Workshops that make leather goods, shoe parts and paper boxes still lay hot-melt glue by hand, unevenly and slowly.
We want to sell them a floor-standing, three-axis glue dispensing gantry that lays taught beads and dots on work placed by an operator.

1. Volume is 200 machines a year. It is a cheap product of its kind, so cost matters a great deal.
2. It takes sheets and boxes up to 650 x 500 mm and 75 mm high, with glue anywhere on their upper side. Thin sheets must lie flat with nothing in the nozzle's way.
3. Work and jigs weigh up to 300 N.
4. Speed is 500 mm/s in both level directions and 100 mm/s upright. The upright axis carries 3 kg. Beads repeat within 0.2 mm.
5. Glue comes from the customer's melter at up to 170 °C and 40 bar. Its hose comes down from above and has a 9/16-18 cone connection. The melter also needs a potential-free release contact and regulated air through a 6 mm tube.
6. Supply is 230 V single phase from a 10 A socket, and air at 5 bar through an 8 mm tube.
7. If power or air fails, the head must not drop and the glue must stop. An emergency stop is within the operator's reach.
8. Floor space is at most 1,600 mm wide and 1,300 mm deep, without cords. The work surface lies 650 to 850 mm above the floor, for an operator who sits or stands.
9. Mass is below 250 kg, and two people can roll the machine to a new place.
10. Paths are taught at the machine, without a computer. Small tools are kept in it.
11. The maker is an ordinary machine builder with sheet-metal, welding, machining, routing, coating and assembly shops. Suppliers offer castings, forgings, extrusions, mouldings, springs, heat treatment, electronics and standard machine parts.

**Design reasoning**

## What the glue path asks of the axes

I let each level axis reach 500 mm/s within 50 mm: 0.5² / (2 x 0.05) = 2.5 m/s². My mass estimates, to be weighed, are 5 kg for the loaded head and its slide, 4.4 kg for the Z unit on the cross carriage, and 10 kg for the bridge. Y therefore moves 19.4 kg and X 9.4 kg.

## Still work, moving bridge

| Choice | Taken | Alternative, and why it loses |
|---|---|---|
| What moves in Y | Bridge over a still table | A moving table carries 30 kg of jigs and 12 kg of its own: 42 x 2.5 = 105 N, against 49 N for the bridge. Its suction duct must move too |
| Holding sheets | Suction through the table | Clamps stand in the nozzle's way |
| Driving two Y rails | One motor and a link shaft | Driven on one side, with the cross carriage 905 mm away, 23.5 N x 905 / 68 puts about 310 N on the roller pairs and racks the bridge |
| Guides | Grooved rollers on 6 mm rods | Profiled rails are stiffer, but need a machined seat along 3.09 m of beam per machine |
| Z drive | Belt | A ball screw gives finer steps, but is a second design for 92 mm of travel |

All four modules share one section, one carriage and one end-block outline. Length, drive and end stops differ. The travels between stops are 800, 623 and 92 mm. The controller halts 3 mm before each stop, which leaves 794, 617 and 86 mm.

## One drive ratio for three axes

A 24-tooth motor pulley drives a 40-tooth wheel. The 25-tooth belt pulley moves 75 mm a turn, so one motor turn gives 45 mm. At 500 mm/s the motor runs at 667 rpm.

| Axis | Needed, before friction | Rated at the belt | Motor |
|---|---|---|---|
| Y | 19.4 x 2.5 = 49 N | 125 N | 3 N m |
| X | 9.4 x 2.5 = 24 N | 85 N | 1.9 N m |
| Z | 50 N weight - 3 N spring + 5 N to accelerate at 1 m/s² = 52 N | 80 N | 1.2 N m |

Y's 125 N takes 125 x 0.045 / 2π = 0.9 N m, under a third of the motor's rating. The balance spring gives 19 N at the bottom and only 3 N at the top, so Z is checked at the top. A spring-applied 1 N m brake holds 1 x 2π / 0.045 = 140 N against 50 N.

The link shaft is 12 mm thick and 944 mm long. If half of Y's rated 125 N crosses it, its twist alone makes the far belt lag by about 0.05 mm.

The bridge spans 1,055 mm between rails. Its section has about 240,000 mm⁴ against sagging, so 92 N at mid-span bends it by 92 x 1,055³ / (48 x 69,000 x 240,000) = 0.14 mm.

The payload hangs up to 158 mm ahead of the X rods, which are 40 mm apart. That alone gives 29.4 x 158 / 40 = 116 N of side thrust, shared by two rollers. Beam twist and roller wear are to be tested.

## Shutting off glue at 40 bar

A 3.2 mm needle closes on a 60° seat above a 0.5 mm orifice.

- Glue lifts the needle with 8.04 mm² x 4 MPa = 32 N. The spring shuts it with 46 N, without air.
- Air at 5 bar on the 14 mm piston, less the needle, gives 146 mm² x 0.5 MPa = 73 N. That beats the spring's 53 N when open.
- A weep hole between glue and air seals shows a leak before glue reaches the cylinder.

The valve sits on a 60 x 50 x 60 mm aluminium block with a 200 W heater. Taken as solid, the block weighs 0.49 kg, so 150 K takes 0.49 x 900 x 150 / 200 = 330 s, before losses and without the brass valve. A controller limited to 190 °C and a separate 210 °C cut-out guard it. Ceramic bushes and stainless screws keep heat from the slide, and two pipes lift the solenoid valve 80 mm above the block.

## A flat table that breathes

The table has 1,102 holes of 4 mm on a 20 mm grid, a field of 740 x 560 mm. A 40 mm deep chamber beneath leads to a fan. Two ribs, 10 x 25 mm, run between hole columns and leave 15 mm below for air. With 300 N at the middle of one rib, taken as simply supported, stress is (300 x 777 / 4) / 1,042 = 56 MPa.

## A frame that ends in two true pads

Welding pulls a frame out of true. Both rail pads are therefore faced and slotted in one set-up after welding. The slots give the left module 2 mm either way, so the bridge draws it parallel before it is screwed home.

The cabinet stands on four levelling feet. The castors hang 5 mm clear, and winding up the feet lowers the machine onto them.

## Pieces for 200 machines

| Family | Material | Process, and what it asks |
|---|---|---|
| Frame tubes | S235 | Sawn and welded; square cuts |
| Skins, covers, panels | DC01, mostly 1.5 mm | Laser-cut, some bent; inside radius of one thickness |
| Table | Phenolic laminate | Drilled and routed; flat, one thickness |
| Module beams | 6063-T6 | Extruded; 618 m a year carries the die |
| End blocks | 6061-T6 | Extruded outline, sawn and milled; 1,600 a year |
| Carriages | 6061-T6 | Milled from plate; all four edges are drilled and tapped too |
| Rods | Hardened shaft steel | Cut to length; beam lips rolled over them |
| Pulley shafts | C45 | Turned, milled, ground bearing seat |
| Valve body, piston, nozzle | Brass C360 | Sawn or turned, then bored |
| Needle | Stainless 420 | Turned, hardened, ground |

Motors, belts, bearings, rollers, chains, fan, controller with pendant, supply, switches, air valves and regulators are bought. None justifies tooling here.

## Leads that follow three slides

Leads and one air tube rise through the deck into the Y chain. All but the X motor's and X sensor's leads then cross a tray behind the beam and pass the X chain to the Z unit. Six lines then reach the head in a free 200 mm loop between two clamps; the stroke asks for 190 mm. The teaching pointer's lead hangs apart from them. The heater, cut-out and probe leads end in one plug and come off with the gun, without opening the chains. Mains stays in the cabinet and hood.

## Building it and getting back in

1. Weld, machine and coat the frame.
2. Fit feet, castors, controls, fan and backplate, then the table.
3. Build the modules on the bench. Screw down the left Y module loosely, couple the link shaft and add the right one.
4. Set the bridge on its saddles, run it end to end and tighten the left module. Add Z unit, head and chains.
5. Fit panels, drawers, shelf, hood and covers.

The long belts are tensioned at the carriage, the short ones by sliding the motor. Roller play is set from the rail side and locked from the carriage's edge, with nothing removed. Covers on the cabinet's right, its back and the hood give access.

## Does it meet the brief?

| Target | Verdict |
|---|---|
| 200 a year, cheap | Not costed: before release, the made and bought pieces must be priced for 200 machines a year |
| 650 x 500 mm work | Met: the nozzle covers a centred sheet to every edge, with at least 36 mm to spare |
| 75 mm high | Met: 90 mm under the nozzle at its upper limit |
| Thin sheets flat | To be tested: a full-size sheet leaves about 300 holes open |
| 300 N on the table | Met for strength: 56 MPa in a rib, where S235 yields at 235 MPa, and 300 x 323.5 / 4 / 3,200 = 8 MPa in a 240 mm strip of the board, net of its holes, where phenolic laminate breaks at about 80 MPa. Between ribs the board may sag 300 x 323.5³ / (48 x 8,000 x 20,000) = 1.3 mm, and a rib itself up to 300 x 777³ / (48 x 210,000 x 13,021) = 1.1 mm |
| 500 and 100 mm/s with 3 kg | To be tested: the drives have force in hand, before chain and roller friction |
| 0.2 mm repeat | To be tested: with 200 steps a turn, one full step is 0.225 mm, so the drives are set to divide it by eight, into 0.028 mm |
| 170 °C, 40 bar, melter connections | Connections met: a 9/16-18 cone facing up, a contactor pole of the melter's own and a regulated 6 mm outlet; heat and sealing to be tested |
| 230 V, 10 A; 5 bar air | Met: 740 W, 3.2 A; 8 mm inlet |
| Head stays up | Met for loss of power or air: 140 N against 50 N. A broken belt would still drop it, so before release the spring must give way to a balance that outpulls the loaded head, once weighed, over the whole stroke and keeps Z's motor within its 80 N |
| Glue stops | To be tested: the 14 N closing margin must also beat seal friction |
| Emergency stop in reach | Met: on the hood's front, 897 mm above the floor and 558 mm to the right of the knee space's middle, within an arm's length |
| Floor space | Met: 1,389 x 1,125 mm, against 1,600 x 1,300 mm |
| Surface height, sitting | Height met: 760 mm, between 650 and 850 mm. Sitting missed: knees get only 225 mm from the shelf's edge to the panel, too little for a seated adult. The released machine needs the panel further back toward the fan, by a depth to be found on a mock-up, with its ledge, the front base rail and the floor sheet clear of the shins |
| Below 250 kg, movable | To be weighed: the drawn pieces add up to about 220 kg; the castors carry 300 kg |
| Taught at the machine, tool storage | Met: pendant, two drawers |

Trade-offs I accept:

- The steppers run open loop, so a lost step shows only at homing.
- Only the right rail has a front buffer. After an overrun, check the bridge's squareness and the Y rollers.
- The nozzle stops 9 mm short of the rightmost hole column.

As set, the nozzle stops 4 mm above the bare table, too high for beads on thin sheets. The lower stop screw would hold it 1 mm up and stays as it is; before release, the controller's 3 mm margin there must be cut to about 0.5 mm.

The work area is open, and hands can reach the moving bridge and the hot nozzle. No machine may be sold without guarding, settled by a risk assessment, that stops the axes and the glue when opened and then allows only slow travel for teaching, while a pendant key is held. For loading, the controller parks the nozzle, still hot, at Y's rear limit: 635 mm from the cabinet's front, where a centred full-size sheet ends at 592 mm. A yellow stainless plate under the heater cover's screws faces the operator with the sign for a hot surface. The model lacks the other changes required here for release: it still has the balance spring, the shallow knee space, the 3 mm margin at Z's lower stop and no guarding.

design.py (build123d, millimetres) builds the pieces and their assembly, and ends with product, the parts list, where each made piece names the folder of its shop programs. Its other words: bodies: what moves as one, the first standing still; joins: how the copies of a body hold; joints: a tree, each at 0 in the pose drawn; stops: copies that meet at the end of a range; couples: gears, screws, belts and cables; springs: their two ends; cables: drawn only; order: each copy with the way it comes from, and how far; show: about six seconds of the product at work; slings: cloth or cord fast to two bodies; carries: the load of its use; yearly: how many are made in a year; spec: the ratings, loads, sizes and flows of such a product; drives: what moves each axis; tools: tool points with their payload. Part 1 of 6:

FILE: design.py
import math
from collections import defaultdict, namedtuple
from functools import cache

from build123d import *


RIGHT, LEFT, BACK, FRONT, UP, DOWN = (1, 0, 0), (-1, 0, 0), (0, 1, 0), (0, -1, 0), (0, 0, 1), (0, 0, -1)
BOTH = (-1, 1)
CUT = Mode.SUBTRACT
COARSE = {3: 0.5, 4: 0.7, 5: 0.8, 6: 1, 8: 1.25, 10: 1.5, 16: 2}  # ISO 261 pitches
CLEAR = {3: 3.4, 4: 4.5, 5: 5.5, 6: 6.6, 8: 9}  # ISO 273 clearance holes
SUNK_HEAD = {3: 6.7, 4: 9, 5: 11.2}  # ISO 10642 heads
DRILL_POINT = 0.3  # height of a 118 degree point, in diameters

# A pattern of like holes: their mouths, the way into the piece, diameter and depth. A thread gives its pitch; recess is a counterbore (diameter, depth), sink a countersink's diameter.
Holes = namedtuple("Holes", "mouths way d depth pitch blind recess sink reamed", defaults=(0, False, None, 0, False))


def tapped(mouths, way, size, depth, blind=False, pitch=None):
    return Holes(mouths, way, size, depth, pitch or COARSE[size], blind)


def clearance(mouths, way, size, depth, **more):
    return Holes(mouths, way, CLEAR[size], depth, **more)


def about(size, middle=0):
    """The span of that size about a middle."""
    return middle - size / 2, middle + size / 2


def grid(xs, ys, zs):
    return [(x, y, z) for x in xs for y in ys for z in zs]


# ---------------------------------------------------------------- cabinet: x = 0 is the table's middle, y = 0 the front

SKIN = 1.5
CAB_LEFT, CAB_RIGHT, CAB_D, CAB_BOTTOM, CAB_TOP = -555, 745, 860, 105, 750
CAB_W, CAB_H, CAB_MID = CAB_RIGHT - CAB_LEFT, CAB_TOP - CAB_BOTTOM, (CAB_LEFT + CAB_RIGHT) / 2
LEFT_PEDESTAL_W, RIGHT_PEDESTAL_W, KNEE_D, LEDGE_H = 235, 240, 120, 25
KNEE_LEFT, KNEE_RIGHT = CAB_LEFT + LEFT_PEDESTAL_W, CAB_RIGHT - RIGHT_PEDESTAL_W
KNEE_W, KNEE_MID = KNEE_RIGHT - KNEE_LEFT, (KNEE_LEFT + KNEE_RIGHT) / 2

TABLE_W, TABLE_T, TABLE_HOLE_D, TABLE_PITCH, TABLE_COLUMNS, TABLE_ROWS, TABLE_FIELD = 1000, 10, 4, 20, 38, 29, (-15, 342)
TABLE_TOP = CAB_TOP + TABLE_T
TABLE_END_SCREW_X, TABLE_SIDE_SCREW_X = about(872), 484

TUBE, TUBE_WALL, TUBE_R, WALL_BEAM_W = 40, 3, 6, 80
INSET = SKIN + TUBE / 2  # from a skin's outside to the middle of the tube behind it
FOOT_PLATE_T, FOOT_PLATE_X, FOOT_PLATE_Y = 15, (-45, 180), (-35, 125)  # about the foot
FOOT_X, FOOT_Y, CASTOR_AT, CASTOR_BOLTS, CASTOR_AXLE = about(1200, CAB_MID), (40, 790), (135, 85), (51.5, 61.5), (0, -30, -62.5)
BASE_Z, TOP_Z = CAB_BOTTOM + FOOT_PLATE_T + TUBE / 2, CAB_TOP - TUBE / 2
LEFT_X, RIGHT_X, WALL_POST_X = CAB_LEFT + INSET, CAB_RIGHT - INSET, -CAB_LEFT - INSET
KNEE_Y, REAR_Y = KNEE_D + INSET, CAB_D - INSET
FRAME_RAIL_L, BASE_TIE_L, TOP_TIE_L, POST_L = CAB_W - 7, REAR_Y - KNEE_Y - TUBE, REAR_Y - INSET - TUBE, TOP_Z - BASE_Z - TUBE
WALL_BEAM_X = -CAB_LEFT - SKIN - WALL_BEAM_W / 2
RIB, RIB_X = (10, 25), (-155, 145)  # between columns of holes
FLOOR_Z, STEM_NOTCH, PAN_D, PAN_Z = 145, 22, 850, CAB_TOP - TUBE - SKIN  # the stems of the rear feet rise through the notches
FAN_AT, FAN_THROAT, FAN_SIDE, FAN_BOLTS = (0, 500), 130, 200, about(170)  # suction through the table
PANEL_BAR, KNEE_SCREW_X = (5, 20), [248 * k for k in (-1.5, -0.5, 0.5, 1.5)]
KNEE_SCREW_Z = (CAB_BOTTOM + 11, PAN_Z - PANEL_BAR[1] / 2)
PILOT_D = 3.3  # for 4.2 mm tapping screws
RIVET_NUT_D, RIVET_NUT_HEAD, RIVET_NUT_L, RIVET_NUT_THREAD = 7, 7.9, 9.8, 5.5  # M5 with a reduced head, as set

WALL_T, WALL_TOP, WALL_LIP, WALL_POST_Y = 53, 912, 40, (70, CAB_D / 2, CAB_D - 70)
PAD_W, PAD_T, PAD_L, PAD_SCREW_Y = 50, 10, CAB_D - 8, (-280, -130, 130, 280)
PAD_SLOT = 4  # the left module is screwed home last, after the bridge has run from end to end and drawn it parallel
PAD_X, WALL_H = -CAB_LEFT - SKIN - PAD_W / 2, WALL_TOP - CAB_TOP
WALL_PANEL_L, WALL_PANEL_Z, WALL_SCREW_Y, WALL_SCREW_Z = 820, (TABLE_T + 0.5, WALL_H), about(802), (20, 147)
Y_MODULE_X = -CAB_LEFT - 27.5

SHELF_D, SHELF_H, SHELF_RETURN, SHELF_L = 105, 25, 22, CAB_W - 1
SHELF_BRACKET_T, SHELF_BRACKET_H, SHELF_BRACKET_X, SHELF_SCREW_Y = 8, 48, [415 * k for k in (-1.5, -0.5, 0.5, 1.5)], -92

HOOD_W, HOOD_D, HOOD_H, HOOD_CUT, HOOD_RIM, HOOD_JAMB = 190, 1020, 360, 40, 20, 30
HOOD_LEFT = CAB_RIGHT - HOOD_W
HOOD_SCREW_Y, HOOD_SCREW_Z = [HOOD_D / 2 + 255 * k for k in (-1.5, -0.5, 0.5, 1.5)], 20
HOOD_COVER, HOOD_COVER_Z = (720, 250), 185
DECK_T, DECK_LIP, DECK_GAP, DECK_WINDOW, DECK_WINDOW_Y = 4, 32, 3, (66, 36), 580
DECK_EARTH_X, DECK_EARTH_Y, HOOD_EARTH_AT = 690, (520, 160), (100, 60)  # earth of the frame, and the bond to the hood's stud at (y, z)
COVER, COVER_LAP, COVER_Z, SIDE_COVER_Y, REAR_COVER_X = (580, 470), 20, 435, 500, 0  # service covers
VENT, VENT_PITCH, VENT_COUNT, VENT_Z = (80, 5), (110, 14), (4, 6), -130
EDGE_BREAK = 0.3
POCKET_BOX_W, POCKET_BOX_D, POCKET_BOX_H, POCKET_BOX_AT = 46, 90, 104, (CAB_RIGHT, -40, 718)
POCKET_SCREW_Y, POCKET_SCREW_Z, DRIVER_HOLE = (59, 76), 84, 10
POCKET_NOTCH, POCKET_LEDGE, POCKET_SLIT = 36, 7, 12  # the pendant stands on the floor beside its plug, and its lead enters by the slit

DRAWER_W, DRAWER_H, DRAWER_X, DRAWER_Z = 195, 95, CAB_LEFT + LEFT_PEDESTAL_W / 2, (505, 307)
DRAWER_OPENING = (191, 89)
CASE_W, CASE_H, CASE_FRONT, CASE_D, CASE_Z = 184, 60, 2, 332, 3
RUNNER, RUNNER_T, RUNNER_PLAY, RUNNER_L = 25, 4, 1, CASE_D - SKIN  # each case lies on two angles, and is screwed to the right one
RUNNER_Y, RUNNER_SCREW_Z = (SKIN + CASE_D) / 2, 13.5
SLIDE_T, SLIDE_H, SLIDE_L, SLIDE_Z, SLIDE_TRAVEL, SLIDE_SCREW_Y = 12.7, 35, 300, 38, 210, (40, 260)
TRAY_W, TRAY_Z, TRAY_D = CASE_W - 2 * SKIN - 2 * SLIDE_T, (8, 88), 310
CASE_SCREW_X, CASE_SCREW_Z = about(110, 10), 40
DRAWER_WALL_T, DRAWER_WALL_REACH, DRAWER_WALL_Z = 3, 100, (295, 595)
PULL_PLATE, PULL_WINDOW, PULL_R, PULL_Z, PULL_SCREW_X = (95, 20, 4.5), (70, 16), 31, 53, about(84)

# Controls on the right pedestal and the hood, as (x, z); 22.3 is the IEC 60947-5-1 panel hole
CONTROL_X, PANEL_HOLE = about(102, KNEE_RIGHT + RIGHT_PEDESTAL_W / 2), 22.3
ISOLATOR_AT, BUTTON_Z, GAUGE_Z, REGULATOR_Z = (KNEE_RIGHT + RIGHT_PEDESTAL_W / 2, 576), 490, 398, 311
PENDANT_SOCKET_AT, FOOT_SOCKET_AT, STOP_AT = (705, 660), (714, 133), (HOOD_LEFT + HOOD_W / 2, 897)
GAUGE_CASE_D, GAUGE_SCREWS = 42, [(26 * math.cos(math.radians(a)), 26 * math.sin(math.radians(a))) for a in (90, 210, 330)]
REGULATOR_NECK, SOCKET_D, GUN_SOCKET_D, D_SOCKET_BODY, D_SOCKET_SCREWS = 30, 16, 20, (36, 16), about(52)
CONTROL_NUTS = [(x + u, GAUGE_Z + v) for x in CONTROL_X for u, v in GAUGE_SCREWS] + [(PENDANT_SOCKET_AT[0] + u, PENDANT_SOCKET_AT[1]) for u in D_SOCKET_SCREWS]
MAINS_GLAND_AT = (45, 615)  # (y, z) on the right side
AIR_INLET_AT, AIR_INLET_D, REAR_GLAND_AT = (630, 560), 13.2, (585, 680)  # on the back, G1/4
MELTER_SOCKET_AT, AIR_OUTLET_AT = (630, 650), (680, 620)  # release contact and pump air for the melter
PENDANT_AT, MAINS_PLUG_AT = (26, 36, TABLE_TOP), (790, 1000, 0)

# The backplate carries the electrics; places on it are (along y, up) from its middle
BACKPLATE, BACKPLATE_T, BACKPLATE_SCREWS = (500, 400), 4, (about(460), about(350))
CONTROLLER_AT, CONTROLLER, CONTROLLER_SCREWS = (110, 85), (190, 120, 45), (about(206), about(80))
SUPPLY_AT, SUPPLY, SUPPLY_SCREWS = (110, -100), (225, 124, 41), (about(150), about(50))
BOARD_AT, BOARD, BOARD_SCREWS, STANDOFF_H = (-115, 95), (110, 70, 1.6), (about(100), about(60)), 8
BOARD_SOCKETS = {"X sensor": (-36, 24), "Y sensor": (-22, 24), "Z sensor": (-8, 24), "glue solenoid": (6, 24), "air solenoid": (17, 24), "Z brake": (28, 24), "pointer": (39, 24),
                 "supply": (-30, -24), "controller": (2, -24)}
DIN_AT, DIN_L, DIN_SCREWS = (-130, -80), 230, about(214)
Device = namedtuple("Device", "x wide long shoulder nose high")
DEVICES = {"Breaker": Device(-82, 36, 82, 52, 45, 75), "Contactor": Device(-38, 45, 77, 62, 45, 88), "Terminals": Device(16, 56, 48, 36, 20, 47),
           "Heater fuse": Device(57, 18, 80, 44, 45, 62), "Temperature controller": Device(82, 22.5, 90, 55, 45, 75)}
EARTH_AT = (DIN_AT[0] + DEVICES["Terminals"].x + 5, -148)
TAG_T, TAG_L, TAG_BARREL, LOCK_T = 0.8, 17, 4.4, 0.5


def on_backplate(at, pattern, z=0):
    return grid([at[0] + x for x in pattern[0]], [at[1] + y for y in pattern[1]], [z])


def cover_screws(size):
    """Six places round a cover of that size, about its middle."""
    return [(u, v) for u in (*about(size[0] - COVER_LAP), 0) for v in about(size[1] - COVER_LAP)]


def rivet_nut_holes(mouths, way):
    return Holes(mouths, way, RIVET_NUT_D, TUBE_WALL, sink=RIVET_NUT_HEAD)


TOP_RAIL_HOLES = rivet_nut_holes(grid([x - CAB_MID for x in TABLE_END_SCREW_X], [0], [TUBE / 2]), DOWN)
WALL_BEAM_HOLE = rivet_nut_holes([(TABLE_SIDE_SCREW_X - WALL_BEAM_X, 0, TUBE / 2)], DOWN)
BACKPLATE_RAIL_HOLES = rivet_nut_holes(grid([TUBE / 2], [y + SIDE_COVER_Y - (KNEE_Y + REAR_Y) / 2 for y in BACKPLATE_SCREWS[0]], [0]), LEFT)
PANEL_BAR_TAPS = tapped(grid(KNEE_SCREW_X, [0], [0]), BACK, 4, PANEL_BAR[0])
PAD_HOLES = clearance(grid([Y_MODULE_X - PAD_X], PAD_SCREW_Y, [-PAD_T]), UP, 5, PAD_T)
FOOT_TAP = tapped([(0, 0, FOOT_PLATE_T / 2)], DOWN, 16, FOOT_PLATE_T)
CASTOR_TAPS = tapped(grid(about(CASTOR_BOLTS[0], CASTOR_AT[0]), about(CASTOR_BOLTS[1], CASTOR_AT[1]), [FOOT_PLATE_T / 2]), DOWN, 8, FOOT_PLATE_T)
CASTOR_HOLES = Holes(grid(about(CASTOR_BOLTS[0]), about(CASTOR_BOLTS[1]), [-2.5]), UP, 8.2, 2.5)
TABLE_SCREW_HOLES = clearance(grid(TABLE_END_SCREW_X, (INSET, REAR_Y), [TABLE_T]) + grid(about(2 * TABLE_SIDE_SCREW_X), [CAB_D / 2], [TABLE_T]), DOWN, 5, TABLE_T)
KNEE_HOLES = clearance([(x, y, z - CAB_BOTTOM) for x in KNEE_SCREW_X for y, z in zip((0, KNEE_D), KNEE_SCREW_Z)], BACK, 4, SKIN)
WALL_PANEL_HOLES = clearance(grid([-SKIN], WALL_SCREW_Y, WALL_SCREW_Z), RIGHT, 4, SKIN)
SHELF_HOLES = clearance(grid(SHELF_BRACKET_X, [SHELF_SCREW_Y], [-SHELF_H]), UP, 4, SKIN)
SHELF_BRACKET_TAP = tapped([(0, SHELF_SCREW_Y, SKIN - SHELF_H)], UP, 4, 9, blind=True)
HOOD_SIDE_HOLES = clearance(grid([SKIN], HOOD_SCREW_Y, [HOOD_SCREW_Z]), LEFT, 4, SKIN)
DECK_W = HOOD_W - DECK_GAP - SKIN
DECK_HOOD_TAPS = tapped(grid([DECK_W], HOOD_SCREW_Y, [HOOD_SCREW_Z]), LEFT, 4, DECK_T)
DECK_EARTH_TAPS = tapped(grid([DECK_EARTH_X - HOOD_LEFT - DECK_GAP], DECK_EARTH_Y, [DECK_T]), DOWN, 4, DECK_T)
POCKET_BOX_HOLES = clearance(grid([SKIN], POCKET_SCREW_Y, [POCKET_SCREW_Z]), LEFT, 4, SKIN)
DRAWER_WALL_HOLES = clearance(grid(CASE_SCREW_X, [DRAWER_WALL_T], [z + CASE_SCREW_Z - DRAWER_WALL_Z[0] for z in DRAWER_Z]), FRONT, 4, DRAWER_WALL_T)
CASE_HOLES = [clearance(grid([side * CASE_W / 2], SLIDE_SCREW_Y, [SLIDE_Z]), (-side, 0, 0), 4, SKIN) for side in BOTH]
RUNNER_HOLE = clearance([(0, 0, RUNNER_SCREW_Z - CASE_Z + RUNNER_T)], RIGHT, 4, RUNNER_T)
TRAY_HOLES = [clearance(grid([side * (TRAY_W / 2 - SKIN)], SLIDE_SCREW_Y, [SLIDE_Z]), (side, 0, 0), 4, SKIN) for side in BOTH]
SLIDE_OUTER_TAPS = tapped(grid([0], SLIDE_SCREW_Y, [0]), RIGHT, 4, 4.5)
SLIDE_INNER_TAPS = tapped(grid([SLIDE_T], SLIDE_SCREW_Y, [0]), LEFT, 4, 6)
DRAWER_FRONT_HOLES = clearance(grid(PULL_SCREW_X, [0], [PULL_Z]), FRONT, 3, SKIN)
PULL_TAPS = tapped(grid(PULL_SCREW_X, [0], [0]), UP, 3, 4)
GAUGE_HOLES = clearance([(u, v, 2) for u, v in GAUGE_SCREWS], DOWN, 3, 2)
D_SOCKET_HOLES = clearance(grid(D_SOCKET_SCREWS, [0], [2]), DOWN, 3, 2)
FAN_HOLES = clearance(grid(FAN_BOLTS, FAN_BOLTS, [-3]), UP, 4, 3)
BACKPLATE_HOLES = clearance(on_backplate((0, 0), BACKPLATE_SCREWS), DOWN, 5, BACKPLATE_T)
BACKPLATE_SUPPLY_HOLES = clearance(on_backplate(SUPPLY_AT, SUPPLY_SCREWS, -BACKPLATE_T), UP, 4, BACKPLATE_T)
BACKPLATE_TAPS = [tapped(on_backplate(CONTROLLER_AT, CONTROLLER_SCREWS) + on_backplate(DIN_AT, (DIN_SCREWS, [0])) + [(*EARTH_AT, 0)], DOWN, 4, BACKPLATE_T),
                  tapped(on_backplate(BOARD_AT, BOARD_SCREWS), DOWN, 3, BACKPLATE_T)]
CONTROLLER_HOLES = clearance(grid(*CONTROLLER_SCREWS, [2]), DOWN, 4, 2)
SUPPLY_TAPS = tapped(grid(*SUPPLY_SCREWS, [0]), UP, 4, 5)
BOARD_HOLES = Holes(grid(*BOARD_SCREWS, [BOARD[2]]), DOWN, 3.2, BOARD[2])
DIN_HOLES = clearance(grid(DIN_SCREWS, [0], [1]), DOWN, 4, 1)

# ---------------------------------------------------------------- belt module: x across, y along, z from its base to its belt

RAIL_W, RAIL_H = 45, 50
RAIL_LENGTH = {"Y": 831, "X": 1200, "Z": 228}
NECK_W, NECK_Z = 42, 38  # the extrusion narrows under the rollers
CHANNEL_W, CHANNEL_Z = 30, 44  # the belt and its jaws run here
HOLLOW_W, HOLLOW_Z, HOLLOW_CORNER = 24, (9.5, 41), 3  # the belt returns here
SLOT_MOUTH, SLOT_LIP, SLOT_W, SLOT_DEEP = 6.2, 1.8, 11, 6.5  # 6 mm T-slot for M5 nuts
SIDE_SLOT_Z = 29
PORT_X, PORT_Z, PORT_DEEP = 16, (7, 18), 12  # M4 screw ports
ROD_D, ROD_X, ROD_Z = 6, 20, 45  # the lips of their grooves are rolled onto the rods

BELT_PITCH, BELT_BACK, BELT_LAND, BELT_TOOTH = 3, 0.8, 0.38, 1.15  # HTD 3M
BELT_W, STAGE_BELT_W = 15, 9
TEETH, MOTOR_TEETH, WHEEL_TEETH, STAGE_BELT_TEETH = 25, 24, 40, 82
TURN = TEETH * BELT_PITCH  # travel for one turn of a pulley shaft
FLANGE_T, PULLEY_PLAY = 1.2, 1.3
Pulley = namedtuple("Pulley", "teeth face flange hub hub_l bore screw")
PULLEY = Pulley(TEETH, BELT_W + 2, 28, 19, 6.5, 10, 4)
MOTOR_PULLEY = Pulley(MOTOR_TEETH, STAGE_BELT_W + PULLEY_PLAY, 26, 16, 7.5, 8, 4)
WHEEL = Pulley(WHEEL_TEETH, STAGE_BELT_W + PULLEY_PLAY, 42, 28, 7.5, 10, 4)
PULLEY_X = PULLEY.face / 2 + FLANGE_T + PULLEY.hub_l  # the hub's end

BLOCK_W, BLOCK_L, BLOCK_H, BLOCK_R, CAP_T = 55, 45, 58, 3, 3
AXLE_Y, AXLE_Z = BLOCK_L / 2, 39
POCKET_W, POCKET_Z, POCKET_R = 34, (24, 54), 4.5
BEARING_BORE, BEARING_D, BEARING_W, BEARING_FLANGE, BEARING_LIP, BEARING_RACE = 10, 22, 6, 25, 1.5, 14  # F6900
BEARING_RECESS, BEARING_PRESS, BEARING_LEAD_IN = (26, 4.5), 0.01, 0.5
BEARING_X = BLOCK_W / 2 - BEARING_RECESS[1] + BEARING_LIP  # its outer face
CLIP_GROOVE_D, CLIP_GROOVE_W, CLIP_T, CLIP_D = 9.6, 1.1, 1, 13.6  # DIN 471, 10 x 1
STOP_SCREW_AT, STOP_SCREW_L, STOP_SCREW_OUT, STOP_BOLT_HEAD, STOP_PAD = (-23.5, 0, 53.5), 25, 20, 2.8, (7, 3.2)  # the stops of Z are set and locked with a nut
CAP_SCREW_X = 22.5
PLATE_SCREW_Y, PLATE_SCREW_Z = about(32, AXLE_Y), (12.5, 50)
BLOCK_BOLTS = clearance(grid(about(2 * PORT_X), [BLOCK_L], PORT_Z), FRONT, 4, BLOCK_L, recess=(8, 4.5))
BLOCK_CAP_TAPS = tapped(grid(about(2 * CAP_SCREW_X), [BLOCK_L], [AXLE_Z]), FRONT, 3, 6, blind=True)
BLOCK_STOP_TAP = tapped([STOP_SCREW_AT], BACK, 4, 12, blind=True)
BLOCK_PLATE_TAPS = [tapped(grid([BLOCK_W / 2], PLATE_SCREW_Y, PLATE_SCREW_Z[:1]), LEFT, 4, 8.5, blind=True), tapped(grid([BLOCK_W / 2], PLATE_SCREW_Y, PLATE_SCREW_Z[1:]), LEFT, 4, 12)]
CAP_HOLES = clearance(grid(about(2 * CAP_SCREW_X), [CAP_T], [AXLE_Z]), FRONT, 3, CAP_T)

SHAFT_D, SHAFT_SHORT, SHAFT_LONG, SHAFT_CHAMFER = 10, 27, 54, 0.5  # the seat beside the collar is ground k5; ends, from the module's middle
SLIP = 0.03  # play of what is slid into place
COLLAR_D, COLLAR_X = 12, (BEARING_W - BEARING_X, -PULLEY.face / 2 - FLANGE_T)  # between the pressed bearing and the pulley
FLAT_DEEP, FLAT_L = 0.5, 8
SHAFT_ENDS = {"Idler": (-SHAFT_SHORT, SHAFT_SHORT), "Drive": (-SHAFT_SHORT, SHAFT_LONG), "Through": (-SHAFT_LONG, SHAFT_LONG)}

MOTOR_SIDE, MOTOR_BOLTS, MOTOR_PILOT, MOTOR_SHAFT_D, MOTOR_SHAFT_L, MOTOR_FLANGE = 56.4, 47.14, 38.1, 8, 21, 5  # NEMA 23
MOTOR_LENGTH, MOTOR_SOCKET, MOTOR_SOCKET_Z = {"Brake": 56, "Short": 76, "Long": 112}, 5, 9
BRAKE_D, BRAKE_L = 56, 29  # 1 N m holds 140 N at the head, which weighs 50 N with its load
STAGE_CENTRES, MOTOR_SLIDE = 74.6, (-1.5, 6)  # of a 246 mm belt on 24 and 40 teeth; slid in, the motor lets the belt pass its pulley's flange
MOTOR_Z = AXLE_Z - STAGE_CENTRES
MOTOR_PLATE_T, MOTOR_PLATE_W, MOTOR_PLATE_END, SHAFT_WINDOW = 5, 60, -81, 20
STAGE_X = BLOCK_W / 2 + MOTOR_PLATE_T + 1  # where the hubs of the short belt's pulleys begin
STAGE_BELT_X = STAGE_X + WHEEL.hub_l + FLANGE_T + WHEEL.face / 2
EAR_Y, EAR_Z = about(24, AXLE_Y), -73  # two threads for a bracket
MOTOR_PLATE_HOLES = clearance(grid([MOTOR_PLATE_T], PLATE_SCREW_Y, PLATE_SCREW_Z), LEFT, 4, MOTOR_PLATE_T)
EAR_TAPS = tapped(grid([0], EAR_Y, [EAR_Z]), RIGHT, 5, MOTOR_PLATE_T)
MOTOR_HOLES = Holes(grid(about(MOTOR_BOLTS), about(MOTOR_BOLTS), [-MOTOR_FLANGE]), UP, 5.1, MOTOR_FLANGE)
GUARD_W, GUARD_Z, GUARD_GAP, GUARD_POST, GUARD_POST_Z = 52, (-54, 64), 7, (7, 25, 4), (-4, 10)  # over the short belt; its gap to the plate admits no finger
GUARD_FACE = MOTOR_PLATE_T + GUARD_POST[1] + SKIN
GUARD_TAPS = tapped(grid([MOTOR_PLATE_T], [AXLE_Y], GUARD_POST_Z), LEFT, 4, MOTOR_PLATE_T)
GUARD_HOLES = clearance(grid([GUARD_FACE], [AXLE_Y], GUARD_POST_Z), LEFT, 4, SKIN)
FLATS = {"Idler": [PULLEY_X - PULLEY.hub_l / 2], "Drive": [PULLEY_X - PULLEY.hub_l / 2, STAGE_X + WHEEL.hub_l / 2]}
FLATS["Through"] = FLATS["Drive"]

ROLLER_D, ROLLER_W, ROLLER_HUB_D, ROLLER_HUB_L, ROLLER_REACH = 17, 8, 10.5, 10, 10.5  # SG15 for a 6 mm rod; reach: from its axis to the rod's
ROLLER_X, ROLLER_Y = ROD_X + ROLLER_REACH, 34
CARRIAGE_W, CARRIAGE_L, CARRIAGE_TOP, CARRIAGE_R = 95, 96, 68, 3
CARRIAGE_SEAT = ROD_Z + ROLLER_HUB_L / 2
SKIRT_X, SKIRT_Z, TUNNEL_W, TUNNEL_Z = 41, 38, 45, 54
CARRIAGE_T = CARRIAGE_TOP - CARRIAGE_SEAT
MOUNT_X, MOUNT_Y, SPRING_POST_AT = about(64), about(25), (-37, -22)
# An eccentric is turned by its roller's screw, from the rail's side, and locked by a set screw in the carriage's edge: nothing need come off
ECCENTRIC_D, ECCENTRIC_HEAD, ECCENTRIC_RECESS, ECCENTRIC_THROW, ECCENTRIC_PLAY, ECCENTRIC_LOCK_Z = 8, (12, 3.5), (13, 4), 0.4, 0.1, 57
ECCENTRIC_L, ECCENTRIC_Y = CARRIAGE_T - ECCENTRIC_RECESS[1] + ECCENTRIC_PLAY, about(2 * (ROLLER_Y + ECCENTRIC_THROW))
CLAMP_W, CLAMP_L, CLAMP_H, CLAMP_GAP, CLAMP_SCREW_Z = 38, 10, 14, 2, 59  # each gap is set from 0 to 4 to tension the belt; the screws lie flush
HEEL_Z, HEEL_SCREW_L = 63, 8  # a sunken set screw above their row is run in until the clamp stands square, and keeps the belt from tilting it
PULL_X, PUSH_X, JAW_SCREW_X = about(29), about(9), about(20)
SIDE_TAP_Y, SIDE_TAP_Z = 23, 59  # on Z they take the clip of the leads and, on the left, the clamp that comes with the glue hose
JAW_W, JAW_L, JAW_T, JAW_GROOVE_D, JAW_GROOVES = 28, 16, 6, 2, 5
BELT_Z = AXLE_Z + TURN / (2 * math.pi)  # pitch line of the upper run
CLAMP_Z, JAW_TOP = round(BELT_Z + BELT_BACK, 2), round(BELT_Z - BELT_LAND, 2)
CLAMP_TOP, JAW_Z = CLAMP_Z + CLAMP_H, JAW_TOP - JAW_T
CARRIAGE_MOUNTS = tapped(grid(MOUNT_X, MOUNT_Y, [CARRIAGE_TOP]), DOWN, 5, CARRIAGE_T)
CARRIAGE_ROLLER_TAPS = tapped(grid([-ROLLER_X], about(2 * ROLLER_Y), [CARRIAGE_TOP]), DOWN, 5, CARRIAGE_T)
CARRIAGE_POST_TAP = tapped([(*SPRING_POST_AT, CARRIAGE_TOP)], DOWN, 5, CARRIAGE_T)  # used on Z only
CARRIAGE_ECCENTRICS = Holes(grid([ROLLER_X], ECCENTRIC_Y, [CARRIAGE_TOP]), DOWN, ECCENTRIC_D, CARRIAGE_T, recess=ECCENTRIC_RECESS, reamed=True)
CARRIAGE_LOCK_TAPS = tapped(grid([CARRIAGE_W / 2], ECCENTRIC_Y, [ECCENTRIC_LOCK_Z]), LEFT, 4, CARRIAGE_W / 2 - ROLLER_X - ECCENTRIC_D / 2 + 1)
CARRIAGE_SIDE_TAPS = [tapped([(side * CARRIAGE_W / 2, -side * SIDE_TAP_Y, SIDE_TAP_Z)], (-side, 0, 0), 5, 8, blind=True) for side in BOTH]
CARRIAGE_CLAMP_TAPS = [tapped(grid(PULL_X, [end * CARRIAGE_L / 2], [CLAMP_SCREW_Z]), (0, -end, 0), 3, 11, blind=True) for end in BOTH]
ECCENTRIC_TAP = tapped([(0, -ECCENTRIC_THROW, ECCENTRIC_HEAD[1])], DOWN, 5, ECCENTRIC_L + ECCENTRIC_HEAD[1])
CLAMP_PULLS = clearance(grid(PULL_X, [CLAMP_L / 2], [CLAMP_SCREW_Z]), FRONT, 3, CLAMP_L, sink=SUNK_HEAD[3])
CLAMP_PUSHES = tapped(grid(PUSH_X, [CLAMP_L / 2], [CLAMP_SCREW_Z]), FRONT, 3, CLAMP_L)
CLAMP_HEEL = tapped([(0, CLAMP_L / 2, HEEL_Z)], FRONT, 3, CLAMP_L)
CLAMP_JAW_HOLES = clearance(grid(JAW_SCREW_X, [0], [CLAMP_TOP]), DOWN, 3, CLAMP_H, sink=SUNK_HEAD[3])
JAW_TAPS = tapped(grid(JAW_SCREW_X, [0], [JAW_TOP]), DOWN, 3, JAW_T)

SENSOR_SIDE, SENSOR_H, SENSOR_GAP, SENSOR_LAP = 17, 32, 1.5, 8  # the carriage passes its middle by so much at the end of the range
SENSOR_OUT, SENSOR_Z = 19, SKIRT_Z - SENSOR_GAP - SENSOR_H - SIDE_SLOT_Z  # from the slot that carries its bracket
SENSOR_BRACKET_T, SENSOR_BRACKET_L, SENSOR_BRACKET_UP, SENSOR_STATIONS, SENSOR_SCREWS = 2, 44, 8, about(27), about(8)
SENSOR_TAPS = tapped(grid(SENSOR_SCREWS, [0], [0]), UP, 3, 7)
SENSOR_BRACKET_SLOT_HOLES = clearance(grid([SENSOR_BRACKET_T], SENSOR_STATIONS, [0]), LEFT, 5, SENSOR_BRACKET_T)
SENSOR_BRACKET_HOLES = clearance(grid([SENSOR_OUT + x for x in SENSOR_SCREWS], SENSOR_STATIONS, [SENSOR_Z - SENSOR_BRACKET_T]), UP, 3, SENSOR_BRACKET_T)

# At full speed the bridge brings 2 J, which squeeze one buffer by 8 mm; the belt clamp is then 8 mm or more from the end block
BUFFER_D, BUFFER_L, BUFFER_STUD, BUFFER_Z = 20, 20, 8, 57.5
STOP_W, STOP_L, STOP_H, STOP_T, STOP_SCREW_Y, ROD_RELIEF = 20, 60, 40, 10, (10, 50), (8, 1.5)  # the angle that carries it fits either side of a module
STOP_Z = SIDE_SLOT_Z - STOP_T / 2
END_STOP_HOLES = clearance(grid([STOP_W / 2], STOP_SCREW_Y, [SIDE_SLOT_Z]), LEFT, 5, STOP_W)
END_STOP_TAP = tapped([(0, STOP_T, BUFFER_Z)], FRONT, 5, STOP_T)


def rail_ports(length):
    return [tapped(grid(about(2 * PORT_X), [y], PORT_Z), way, 4, PORT_DEEP) for y, way in ((0, BACK), (length, FRONT))]


# ---------------------------------------------------------------- gantry, as it stands

Y_RANGE, X_RANGE, Z_RANGE = (-575, 48), (-730, 70), (-64, 28)
Y_START, BRIDGE_Y = BLOCK_L + CAP_T, 748  # where the Y extrusions begin; the middle of their carriages
BEAM_BACK, X_START, CARRIAGE_X = 793, -548, 352
SADDLE_L, SADDLE_D, SADDLE_H, SADDLE_T, SADDLE_WING, SADDLE_PAD, SADDLE_R = 84, 80, 50, 10, 4.5, (29, 37), 5.5
SADDLE_Z, SADDLE_SCREW_X = WALL_TOP + CARRIAGE_TOP, about(20)
BEAM_Z = SADDLE_Z + SADDLE_T + RAIL_W / 2
SADDLE_FOOT_HOLES = clearance(grid(MOUNT_X, [y + BRIDGE_Y - BEAM_BACK for y in MOUNT_Y], [SADDLE_WING]), DOWN, 5, SADDLE_WING, sink=SUNK_HEAD[5])
SADDLE_BACK_HOLES = clearance(grid(SADDLE_SCREW_X, [SADDLE_T], [BEAM_Z - SADDLE_Z]), FRONT, 5, SADDLE_T)
LINK_D, LINK_L, COUPLING_D, COUPLING_L = 12, 944, 25, 30
Y_AXLE = (Y_START + RAIL_LENGTH["Y"] + AXLE_Y, WALL_TOP + AXLE_Z)

ADAPTER_W, ADAPTER_H, ADAPTER_T, ADAPTER_SCREW_Z = 60, 140, 10, about(116)
ADAPTER_SUNK_HOLES = clearance(grid(MOUNT_Y, [-ADAPTER_T], MOUNT_X), BACK, 5, ADAPTER_T, sink=SUNK_HEAD[5])
ADAPTER_HOLES = clearance(grid([0], [0], ADAPTER_SCREW_Z), FRONT, 5, ADAPTER_T)
ADAPTER_EAR = (Y_MODULE_X - CARRIAGE_W / 2 - BUFFER_L - CARRIAGE_X - X_RANGE[1], 22)  # its buffer meets the right Y carriage
ADAPTER_BUFFER_TAP = tapped([(ADAPTER_EAR[0], -ADAPTER_T / 2, (ADAPTER_EAR[1] - ADAPTER_H) / 2)], LEFT, 5, BUFFER_STUD + 2, blind=True)
DOWEL_D, DOWEL_L, DOWEL_X, DOWEL_Z = 4, 12, 10, about(92)  # they set the Z module upright
DOWEL_DEEP, DOWEL_SLOT = DOWEL_L / 2 + 0.5, 2  # the lower one stands in a reamed hole, the upper one in a slot that takes up their distance
ADAPTER_DOWELS = Holes(grid([DOWEL_X], [-ADAPTER_T], DOWEL_Z), BACK, DOWEL_D, ADAPTER_T, reamed=True)
Z_BACK, Z_START, HEAD_Z = BEAM_BACK - CARRIAGE_TOP - ADAPTER_T, 906, 1038
Z_AXLE = Z_START + RAIL_LENGTH["Z"] + AXLE_Y
Z_RAIL_HOLE_AT, Z_RAIL_SLOT_AT = [(DOWEL_X, BEAM_Z + z - Z_START, 0) for z in DOWEL_Z]
Z_RAIL_DOWEL_HOLE = Holes([Z_RAIL_HOLE_AT], UP, DOWEL_D, DOWEL_DEEP, blind=True, reamed=True)

# Drag chains: the heading of each link, from the fixed end on, in degrees above the way to the moving end
LINK_PITCH, CHAIN_H, CHAIN_W, LINK_T, BAR_W, CHAIN_END_T, CHAIN_SCREWS = 30, 28, 56, 1.5, 12, 4, about(24)
X_CHAIN_RISE, X_CHAIN_END, X_CHAIN_Y, Y_CHAIN_X, Y_CHAIN_START = 176, 320, 842, 615, 520
X_CHAIN_ARCH = [88, 72, 28, 14, 14, 13, 13, 12, 12, 11, 11, 10, 9, 8, 8, 7, 6, 4, 3, 1, 0]
X_CHAIN_HEADINGS = [180] * 10 + [180 - math.degrees(math.asin(X_CHAIN_RISE / LINK_PITCH - sum(math.sin(math.radians(a)) for a in X_CHAIN_ARCH)))] + X_CHAIN_ARCH
Y_CHAIN_HEADINGS = [180] * 3 + list(range(160, 0, -20)) + [0] * 11


def chain_pins(headings):
    pins = [Vector(0, 0)]
    for heading in headings:
        pins.append(pins[-1] + Vector(LINK_PITCH, 0).rotate(Axis.Z, heading))
    return pins


def chain_holes(headings):
    """The screw holes of the fixed and of the moving end link."""
    end = chain_pins(headings)[-1]
    return (clearance(grid([-LINK_PITCH / 2], CHAIN_SCREWS, [CHAIN_END_T - CHAIN_H / 2]), DOWN, 4, CHAIN_END_T),
            clearance(grid([end.X - LINK_PITCH / 2], CHAIN_SCREWS, [end.Y + CHAIN_H / 2 - CHAIN_END_T]), UP, 4, CHAIN_END_T))


TRAY_T, CHAIN_TRAY_L, CHAIN_TRAY_D, CHAIN_TRAY_UP, CHAIN_TRAY_DROP, CHAIN_TRAY_LIP = 2, 950, 84, 10, 28.5, 14  # from the beam's slot
CHAIN_TRAY_SCREW_X, X_SENSOR_Y = (-420, -140, 140, 420), 13
X_CHAIN_AT = (X_CHAIN_END - chain_pins(X_CHAIN_HEADINGS)[-1].X, X_CHAIN_Y, BEAM_Z - CHAIN_TRAY_DROP + TRAY_T + CHAIN_H / 2)
Y_CHAIN_AT = (Y_CHAIN_X, Y_CHAIN_START, CAB_TOP + DECK_T + CHAIN_H / 2)
Y_CHAIN_END = Vector(Y_CHAIN_AT) + Vector(0, *list(chain_pins(Y_CHAIN_HEADINGS)[-1])[:2])
Y_BRACKET_DROP, Y_BRACKET_REACH = BEAM_Z - Y_CHAIN_END.Z - CHAIN_H / 2, 68
DECK_CHAIN_TAPS = tapped(grid([Y_CHAIN_X - HOOD_LEFT - DECK_GAP + x for x in CHAIN_SCREWS], [Y_CHAIN_START - LINK_PITCH / 2], [DECK_T]), DOWN, 4, DECK_T)
Y_BRACKET_HOLES = clearance(grid(CHAIN_SCREWS, [TRAY_T], [0]), FRONT, 5, TRAY_T)
Y_BRACKET_CHAIN_HOLES = clearance(grid(CHAIN_SCREWS, [Y_CHAIN_END.Y - LINK_PITCH / 2 - BEAM_BACK], [-Y_BRACKET_DROP]), UP, 4, TRAY_T)

# The top bracket stands on the Z motor plate; its origin is under its top leg, on the plate's face and the Z module's base
TOP_BRACKET_T, TOP_BRACKET_REACH, TOP_BRACKET_Y, TOP_BRACKET_DROP, TOP_BRACKET_FLANGE_Y = 3, 102, (7, 157), 60, 66
TOP_BRACKET_AT = (CARRIAGE_X + BLOCK_W / 2 + MOTOR_PLATE_T, Z_BACK, X_CHAIN_AT[2] + X_CHAIN_RISE + CHAIN_H / 2)
FLAG_Y, FLAG_TIP = about(12, BEAM_BACK + X_SENSOR_Y - Z_BACK - 1), 20  # the X sensor's flag
FLAG_DROP = TOP_BRACKET_AT[2] - (BEAM_Z - CHAIN_TRAY_DROP + TRAY_T + SENSOR_H + SENSOR_GAP)
SPRING_OUT, SPRING_D, SPRING_WIRE, SPRING_COILS, SPRING_FREE = 24, 9, 1, 112, 127  # 0.18 N/mm, 3 to 19 N: it eases the motor, and its hooks stay under 900 MPa
TONGUE_W, TONGUE_NOSE = 16, 4.5
SPRING_POST_D, SPRING_POST_STUD, SPRING_GROOVE, DRIVER_SLOT = 7, 7, (5, 3), (1.5, 1.2)
SPRING_AT = (CARRIAGE_X + SPRING_POST_AT[0], Z_BACK - SPRING_OUT, HEAD_Z + SPRING_POST_AT[1] + SPRING_POST_D / 2)
SPRING_L = TOP_BRACKET_AT[2] - SPRING_AT[2]
HOOK_HOLE = Holes([(SPRING_AT[0] - TOP_BRACKET_AT[0], -SPRING_OUT, TOP_BRACKET_T)], DOWN, 3, TOP_BRACKET_T, sink=5)
AIR_VALVE_AT, AIR_VALVE_PORTS, AIR_VALVE_SCREWS = (-29.5, 75), grid(about(14), [7], [0]), grid(about(20), [-7], [0])
GUN_SOCKET_AT, PLUG_AXIS, PLUG_REACH = (TOP_BRACKET_T, 140, -38), 22, 36  # the gun's leads end in an angled plug
P_CLIP_BORE, P_CLIP_WALL, P_CLIP_W, P_CLIP_LEGS, P_CLIP_REACH = 12, 2.3, 12, 1.6, 13.5  # P-clips hold both ends of the loop to the head
P_CLIP_HOLE = Holes([(P_CLIP_REACH, 0, P_CLIP_LEGS)], DOWN, 5.3, P_CLIP_LEGS)
TOP_BRACKET_CLIP_TAP = tapped([(TOP_BRACKET_T, 86, -98)], LEFT, 5, TOP_BRACKET_T)
TOP_BRACKET_HOLES = clearance(grid([TOP_BRACKET_T], [-EAR_Z], [y - AXLE_Y + Z_AXLE - TOP_BRACKET_AT[2] for y in EAR_Y]), LEFT, 5, TOP_BRACKET_T)
TOP_BRACKET_CHAIN_HOLES = clearance(grid([X_CHAIN_END - LINK_PITCH / 2 - TOP_BRACKET_AT[0]], [X_CHAIN_Y - Z_BACK + y for y in CHAIN_SCREWS], [0]), UP, 4, TOP_BRACKET_T)
TOP_BRACKET_VALVE_HOLES = clearance([(AIR_VALVE_AT[0] + x, AIR_VALVE_AT[1] + y, 0) for x, y, _ in AIR_VALVE_SCREWS], UP, 3, TOP_BRACKET_T)
AIR_VALVE_TAPS = tapped(AIR_VALVE_SCREWS, UP, 3, 6)
X_SENSOR_X = TOP_BRACKET_AT[0] + TOP_BRACKET_T / 2 + X_RANGE[1]
CHAIN_TRAY_HOLES = clearance(grid(CHAIN_TRAY_SCREW_X, [TRAY_T], [0]), FRONT, 5, TRAY_T)
CHAIN_TRAY_SENSOR_HOLES = clearance(grid([X_SENSOR_X + x for x in SENSOR_SCREWS], [X_SENSOR_Y], [-CHAIN_TRAY_DROP]), UP, 3, TRAY_T)
CHAIN_TRAY_CHAIN_HOLES = clearance(grid([X_CHAIN_AT[0] - LINK_PITCH / 2], [X_CHAIN_Y - BEAM_BACK + y for y in CHAIN_SCREWS], [TRAY_T - CHAIN_TRAY_DROP]), DOWN, 4, TRAY_T)

# ---------------------------------------------------------------- glue head

HEAD_PLATE_T, TAIL_W, TAIL_L = 8, 50, 186  # the plate's origin is the middle of the Z carriage's face
GUN_PLATE_T, GUN_PLATE_X, GUN_PLATE_Z, GUN_SCREWS = 6, (-34, 25), (-193, -121), grid([12], [0], (-171, -134))
SPACER_T, SPACER_D = 6, 12
GUN_W, GUN_D, GUN_H, GUN_COVER_T, GUN_OFFSET = 60, 50, 60, 1.5, (-62, -198)
GUN_AT = (CARRIAGE_X + GUN_OFFSET[0], Z_BACK - CARRIAGE_TOP - HEAD_PLATE_T - GUN_PLATE_T - SPACER_T - GUN_D, HEAD_Z + GUN_OFFSET[1])
GUN_MOUNTS = [(46, 16), (46, 44)]
ARM_T, ARM_W, ARM_L, ARM_ANGLE, ARM_AT, ARM_SCREW_X, POINTER_X = 5, 16, 122, 20, (4, -88), (0, -18), -106
POINTER_SCREW_X, ARM_SLOT = about(12, POINTER_X), (5, 3)  # the slot sets the beam plumb; the controller is taught its offset from the nozzle
HEAD_PLATE_HOLES = clearance(grid(MOUNT_X, [-HEAD_PLATE_T], MOUNT_Y), BACK, 5, HEAD_PLATE_T)
HEAD_PLATE_TAPS = [tapped(GUN_SCREWS, FRONT, 6, HEAD_PLATE_T),
                   tapped([(ARM_AT[0] + x * math.cos(math.radians(ARM_ANGLE)), 0, ARM_AT[1] + x * math.sin(math.radians(ARM_ANGLE))) for x in ARM_SCREW_X], FRONT, 4, HEAD_PLATE_T)]
GUN_PLATE_HOLES = clearance([(x, -GUN_PLATE_T, z) for x, _, z in GUN_SCREWS], BACK, 6, GUN_PLATE_T)
GUN_PLATE_SUNK_HOLES = clearance([(x + GUN_OFFSET[0], 0, z + GUN_OFFSET[1]) for x, z in GUN_MOUNTS], FRONT, 5, GUN_PLATE_T, sink=SUNK_HEAD[5])
ARM_HOLES = clearance(grid(ARM_SCREW_X, [-ARM_T], [0]), BACK, 4, ARM_T)
ARM_PIVOT = ARM_HOLES._replace(mouths=ARM_HOLES.mouths[:1])
ARM_POINTER_HOLES = clearance(grid(POINTER_SCREW_X, [0], [0]), FRONT, 3, ARM_T)
POINTER_TAPS = tapped(grid([x - POINTER_X for x in POINTER_SCREW_X], [0], [0]), FRONT, 3, 6)

# Needle valve, about its axis from the body's underside
VALVE_W, VALVE_D, VALVE_H, VALVE_LIFT = 22, 26, 54, 4
VALVE_AT = (-VALVE_W / 2, VALVE_D / 2, VALVE_LIFT)  # on the heater block
GLUE_Z, WEEP_Z, OPEN_Z, CLOSE_Z, VALVE_SCREW_Y = 16, 25, 34, 45, about(19)
GLUE_D, AIR_D, WEEP_D, PORT_SEAL_SEAT = 3, 2.5, 2, (7.2, 1.15)
HOLDER_THREAD, CAP_THREAD, FINE_PITCH, HOLDER_THREAD_L, CAP_THREAD_L, CAP_TAPPED_L = 12, 16, 1, 7, 5, 6.5
CARTRIDGE_D, CARTRIDGE_Z, WEB_T, CYLINDER_D, NEEDLE_WAY = 10, (20, 30), 2, 14, 3.6
CORD, GROOVE_W, GROOVE_DEEP, FIT = 1.5, 2, 1.2, 0.06  # O-ring cord and its grooves; play of what slides in a bore
RELIEF_W = 1.5  # at the end of a turned thread
GLAND_SEAT = (5.6, 1.9)  # for the needle's O-rings
BORE_LEAD_IN, BORE_LEAD_IN_ANGLE = 0.4, 60  # where O-rings enter
SEALING_RING, THREAD_SEAL = (12.2, 16, 1.5), (4, 9, 1.2)  # bore, outside and thickness; the first is DIN 7603
NEEDLE_D, NEEDLE_TOP, NEEDLE_TIP_D, NEEDLE_PRESS, NEEDLE_LIFT, SEAT_ANGLE = 3.2, 44, 1, 0.03, 0.5, 60
PISTON_PLAY = 0.16  # its O-ring centres it
PISTON_Z, HOLDER_FLANGE, HOLDER_NOSE_D, HOLDER_BORE, HOLDER_SEAL_Z, SPANNER = (36, 42), (17, 3), 8, 4, 11.5, 14
NOZZLE_THREAD, NOZZLE_STUB, NOZZLE_D, NOZZLE_BODY, NOZZLE_CONE, NOZZLE_TIP_D, NOZZLE_FLATS = 6, 7.5, 11, 9, 7, 1.5, 9
SEAT_D, NOZZLE_BORE, ORIFICE, ORIFICE_L = 3, 2, 0.5, 1.5
CAP_FLANGE, CAP_BOSS, CAP_POCKET, CAP_SEAL_SEAT = (20, 4), (11, 6), (11, 4), (18.6, 1.15)
VALVE_SPRING_D, VALVE_SPRING_WIRE, VALVE_SPRING_COILS, VALVE_SPRING_FREE = 10, 1.4, 4, 14.5  # 46 to 53 N: the glue lifts the needle with 32 N at 40 bar, the air with 73 N at 5 bar
E_CLIP_GROOVE_W = 0.65

E_CLIP_GROOVES = (PISTON_Z[0] - E_CLIP_GROOVE_W, PISTON_Z[0]), (PISTON_Z[1], PISTON_Z[1] + E_CLIP_GROOVE_W)
SEAT_TOP = NOZZLE_STUB - HOLDER_FLANGE[1]
SEAT_SLOPE = 2 * math.tan(math.radians(SEAT_ANGLE / 2))  # growth of the cone's diameter along its axis
NEEDLE_TIP_Z = SEAT_TOP - (SEAT_D - NEEDLE_TIP_D) / SEAT_SLOPE
VALVE_SPRING_L = VALVE_H - CAP_THREAD_L + CAP_POCKET[1] - PISTON_Z[1]
NOZZLE_TIP_Z = -HOLDER_FLANGE[1] - NOZZLE_BODY - NOZZLE_CONE
VALVE_BOLTS = clearance(grid([-VALVE_W / 2], VALVE_SCREW_Y, [WEEP_Z]), RIGHT, 3, VALVE_W)
VALVE_PORTS = [Holes([(VALVE_W / 2, 0, GLUE_Z)], LEFT, GLUE_D, 8, recess=PORT_SEAL_SEAT), Holes(grid([VALVE_W / 2], [0], (OPEN_Z, CLOSE_Z)), LEFT, AIR_D, 6, recess=PORT_SEAL_SEAT)]
VALVE_WEEP = Holes([(-VALVE_W / 2, 0, WEEP_Z)], RIGHT, WEEP_D, 8)
HOLDER_PORT = Holes([(HOLDER_NOSE_D / 2, 0, GLUE_Z)], LEFT, GLUE_D, HOLDER_NOSE_D)
CARTRIDGE_WEEP = Holes([(CARTRIDGE_D / 2, 0, WEEP_Z)], LEFT, 1.5, CARTRIDGE_D)

# Heater block, from its front left bottom corner
PIPE_X, PIPE_D, PIPE_WALL, PIPE_RUN, FITTING_H, FITTING_SEAT = (10, 23), 6, 1, 80, 14, 4
INLET_X, INLET_THREAD, INLET_STUD, PROBE_AT = 12, 12, 13.5, (43, 22)
HOSE_THREAD, HOSE_PITCH, HOSE_THREAD_L, HOSE_CONE, HOSE_BORE = 14.3, 1.411, 11, (11, 8, 4), 5.5  # 9/16-18 UNF with its cone
INLET_HEXAGON = (13.5, 21.5)  # a spanner passes behind the gun plate and the cut-out
ELBOW_CORNER, ELBOW_NECK, ELBOW_LEAN = 51.5, 14, 12  # the melter's hose comes down from above, and a 45 mm cuff clears the Z module
HEATER_AT, HEATER_D, HEATER_PLAY, HEATER_L, HEATER_OUT, HEATER_SCREW_Z = (30, 37), 10, 0.04, 60, 2, 54  # the set screw bears on its cold end
CUT_OUT_AT, CUT_OUT_D, CUT_OUT_H, CUT_OUT_STUD = (13, 47), 16, 14, 6
GUN_Y = VALVE_AT[1]
GUN_COVER_HOLES = clearance(grid((4, GUN_W - 4), [-GUN_COVER_T], (4, GUN_H - 4)), BACK, 3, GUN_COVER_T)
GUN_COVER_TAPS = tapped([(x, 0, z) for x, _, z in GUN_COVER_HOLES.mouths], BACK, 3, 5.5, blind=True)
WARNING_T = 0.5  # the burn warning lies on the heater cover, under the same screws
WARNING_HOLES = clearance([(x, y - WARNING_T, z) for x, y, z in GUN_COVER_HOLES.mouths], BACK, 3, WARNING_T)
GUN_VALVE_TAPS = tapped(grid([0], [GUN_Y + y for y in VALVE_SCREW_Y], [VALVE_LIFT + WEEP_Z]), RIGHT, 3, 9, blind=True)
GUN_CROSS_WAYS = [Holes([(0, GUN_Y, VALVE_LIFT + z)], RIGHT, d, x, blind=True) for z, d, x in ((GLUE_Z, GLUE_D, INLET_X), (CLOSE_Z, AIR_D, PIPE_X[0] + 1), (OPEN_Z, AIR_D, PIPE_X[1] + 1))]
GUN_AIR_WAYS = [Holes([(x, GUN_Y, GUN_H)], DOWN, AIR_D, GUN_H - VALVE_LIFT - z + 1, blind=True) for x, z in zip(PIPE_X, (CLOSE_Z, OPEN_Z))]
GUN_PIPE_TAPS = tapped(grid(PIPE_X, [GUN_Y], [GUN_H]), DOWN, 6, 5.5, blind=True)
GUN_PROBE_TAP = tapped([(*PROBE_AT, GUN_H)], DOWN, 6, 11, blind=True)
GUN_HEATER_BORE = Holes([(*HEATER_AT, GUN_H)], DOWN, HEATER_D, GUN_H, reamed=True)  # right through, so that a dead heater can be driven out
GUN_HEATER_TAP = tapped([(0, HEATER_AT[1], HEATER_SCREW_Z)], RIGHT, 4, HEATER_AT[0] - HEATER_D / 2 + 1)._replace(recess=(CLEAR[4], 15))
GUN_CUT_OUT_TAP = tapped([(CUT_OUT_AT[0], GUN_D, CUT_OUT_AT[1])], FRONT, 4, CUT_OUT_STUD + 1, blind=True)
GUN_MOUNT_TAPS = tapped([(x, GUN_D, z) for x, z in GUN_MOUNTS], FRONT, 5, 14.5, blind=True)
GUN_INLET_TAP = tapped([(INLET_X, GUN_D, VALVE_LIFT + GLUE_Z)], FRONT, INLET_THREAD, 13, blind=True, pitch=FINE_PITCH)
GUN_FILTER_BORE = Holes(GUN_INLET_TAP.mouths, FRONT, 9, 40, blind=True)
GUN_HOLES = [GUN_COVER_TAPS, GUN_VALVE_TAPS, *GUN_CROSS_WAYS, *GUN_AIR_WAYS, GUN_PIPE_TAPS, GUN_PROBE_TAP, GUN_HEATER_BORE, GUN_HEATER_TAP, GUN_MOUNT_TAPS,
             GUN_CUT_OUT_TAP, GUN_FILTER_BORE, GUN_INLET_TAP]
SOLENOID_X, SOLENOID_D, SOLENOID_H, COIL_L = (-6, 38), 24, 29, 39
SOLENOID_TAPS = tapped(grid(PIPE_X, [0], [0]), UP, 6, 6)

# ---------------------------------------------------------------- features

PLANES = {"x": Plane.YZ, "y": Plane.XZ, "z": Plane.XY}
WAYS = {"x": RIGHT, "y": BACK, "z": UP}


def block(xs, ys, zs, mode=Mode.ADD):
    """A box between three spans."""
    with Locations((sum(xs) / 2, sum(ys) / 2, sum(zs) / 2)):
        Box(abs(xs[1] - xs[0]), abs(ys[1] - ys[0]), abs(zs[1] - zs[0]), mode=mode)


def boss(at, way, d, length, mode=Mode.ADD):
    """A cylinder from a point along a way."""
    with Locations(Plane(at, z_dir=way)):
        Cylinder(d / 2, length, align=(Align.CENTER, Align.CENTER, Align.MIN), mode=mode)


def prism(sketch, axis, span, mode=Mode.ADD):
    """Extrudes a sketch over a span of an axis; the sketch's coordinates are the other two, in alphabetical order."""
    extrude(Pos(Vector(WAYS[axis]) * span[0]) * (PLANES[axis] * sketch), amount=span[1] - span[0], dir=WAYS[axis], mode=mode)


def outline(corners, radius=0):
    with BuildSketch() as sketch:
        Polygon(*corners, align=None)
        if radius:
            fillet(sketch.vertices(), radius)
    return sketch.sketch


def window(us, vs, radius=0):
    return outline([(us[0], vs[0]), (us[1], vs[0]), (us[1], vs[1]), (us[0], vs[1])], radius)


def hexagon(across_flats, span, mode=Mode.ADD):
    with BuildSketch() as sketch:
        RegularPolygon(across_flats / 2, 6, major_radius=False)
    prism(sketch.sketch, "z", span, mode)


def turned(*profile, mode=Mode.ADD):
    """Revolves a profile of (diameter, z) about the z axis."""
    revolve(Plane.XZ * outline([(d / 2, z) for d, z in profile]), Axis.Z, mode=mode)


def folded(line, t, axis, span):
    """Sheet of thickness t that lies to the left of a line of corners, bent to an inside radius of one thickness."""
    corners = [Vector(p) for p in line]
    ways = [(b - a).normalized() for a, b in zip(corners, corners[1:])]
    lefts = [Vector(-w.Y, w.X) for w in ways]
    others = [p + (a + b) * t / (1 + a.dot(b)) for p, a, b in zip(corners, lefts[:1] + lefts, lefts + lefts[-1:])]
    with BuildSketch() as section:
        Polygon(*corners, *others[::-1], align=None)
        for p, q, a, b in zip(corners[1:], others[1:], ways, ways[1:]):
            outer, inner = (p, q) if a.cross(b).Z > 0 else (q, p)
            fillet(section.vertices().sort_by_distance(outer)[0], 2 * t)
            fillet(section.vertices().sort_by_distance(inner)[0], t)
    prism(section.sketch, axis, span)


def drill(*patterns):
    """Cuts patterns of holes. A blind thread is drilled three pitches deeper, and blind holes end in the drill's point."""
    for h in patterns:
        core, deep = h.d - h.pitch, h.depth + 3 * h.pitch
        mouth = [(h.d, 0)]
        if h.recess:
            mouth = [(h.recess[0], 0), h.recess, (h.d, h.recess[1])]
        if h.sink:
            mouth = [(h.sink, 0), (h.d, (h.sink - h.d) / 2)]
        pilot = [(core, h.depth), (core, deep)] if h.pitch else []
        floor = [*pilot, (0, deep + DRILL_POINT * core)] if h.blind else [(0, h.depth)]
        with BuildPart(mode=Mode.PRIVATE) as tool:
            turned((0, 0), *mouth, (h.d, h.depth), *floor)
        with Locations(*[Plane(at, z_dir=h.way) for at in h.mouths]):
            add(tool.part, mode=CUT)


def thread(male, d, pitch, start, end):
    return {"male": male, "d": d, "pitch": pitch, "from": list(start), "to": list(end)}


def threads_of(*patterns):
    return [thread(False, h.d, h.pitch, at, Vector(at) + Vector(h.way) * h.depth) for h in patterns for at in h.mouths]


# ---------------------------------------------------------------- welded frame

def tube(axis, length, *holes, width=TUBE):
    """Hollow section about its middle."""
    with BuildPart() as part:
        prism(window(about(width), about(TUBE), TUBE_R), axis, about(length))
        prism(window(about(width - 2 * TUBE_WALL), about(TUBE - 2 * TUBE_WALL), TUBE_R - TUBE_WALL), axis, about(length), CUT)
        drill(*holes)
    return part.part


def make_base_rail():
    return tube("x", FRAME_RAIL_L)
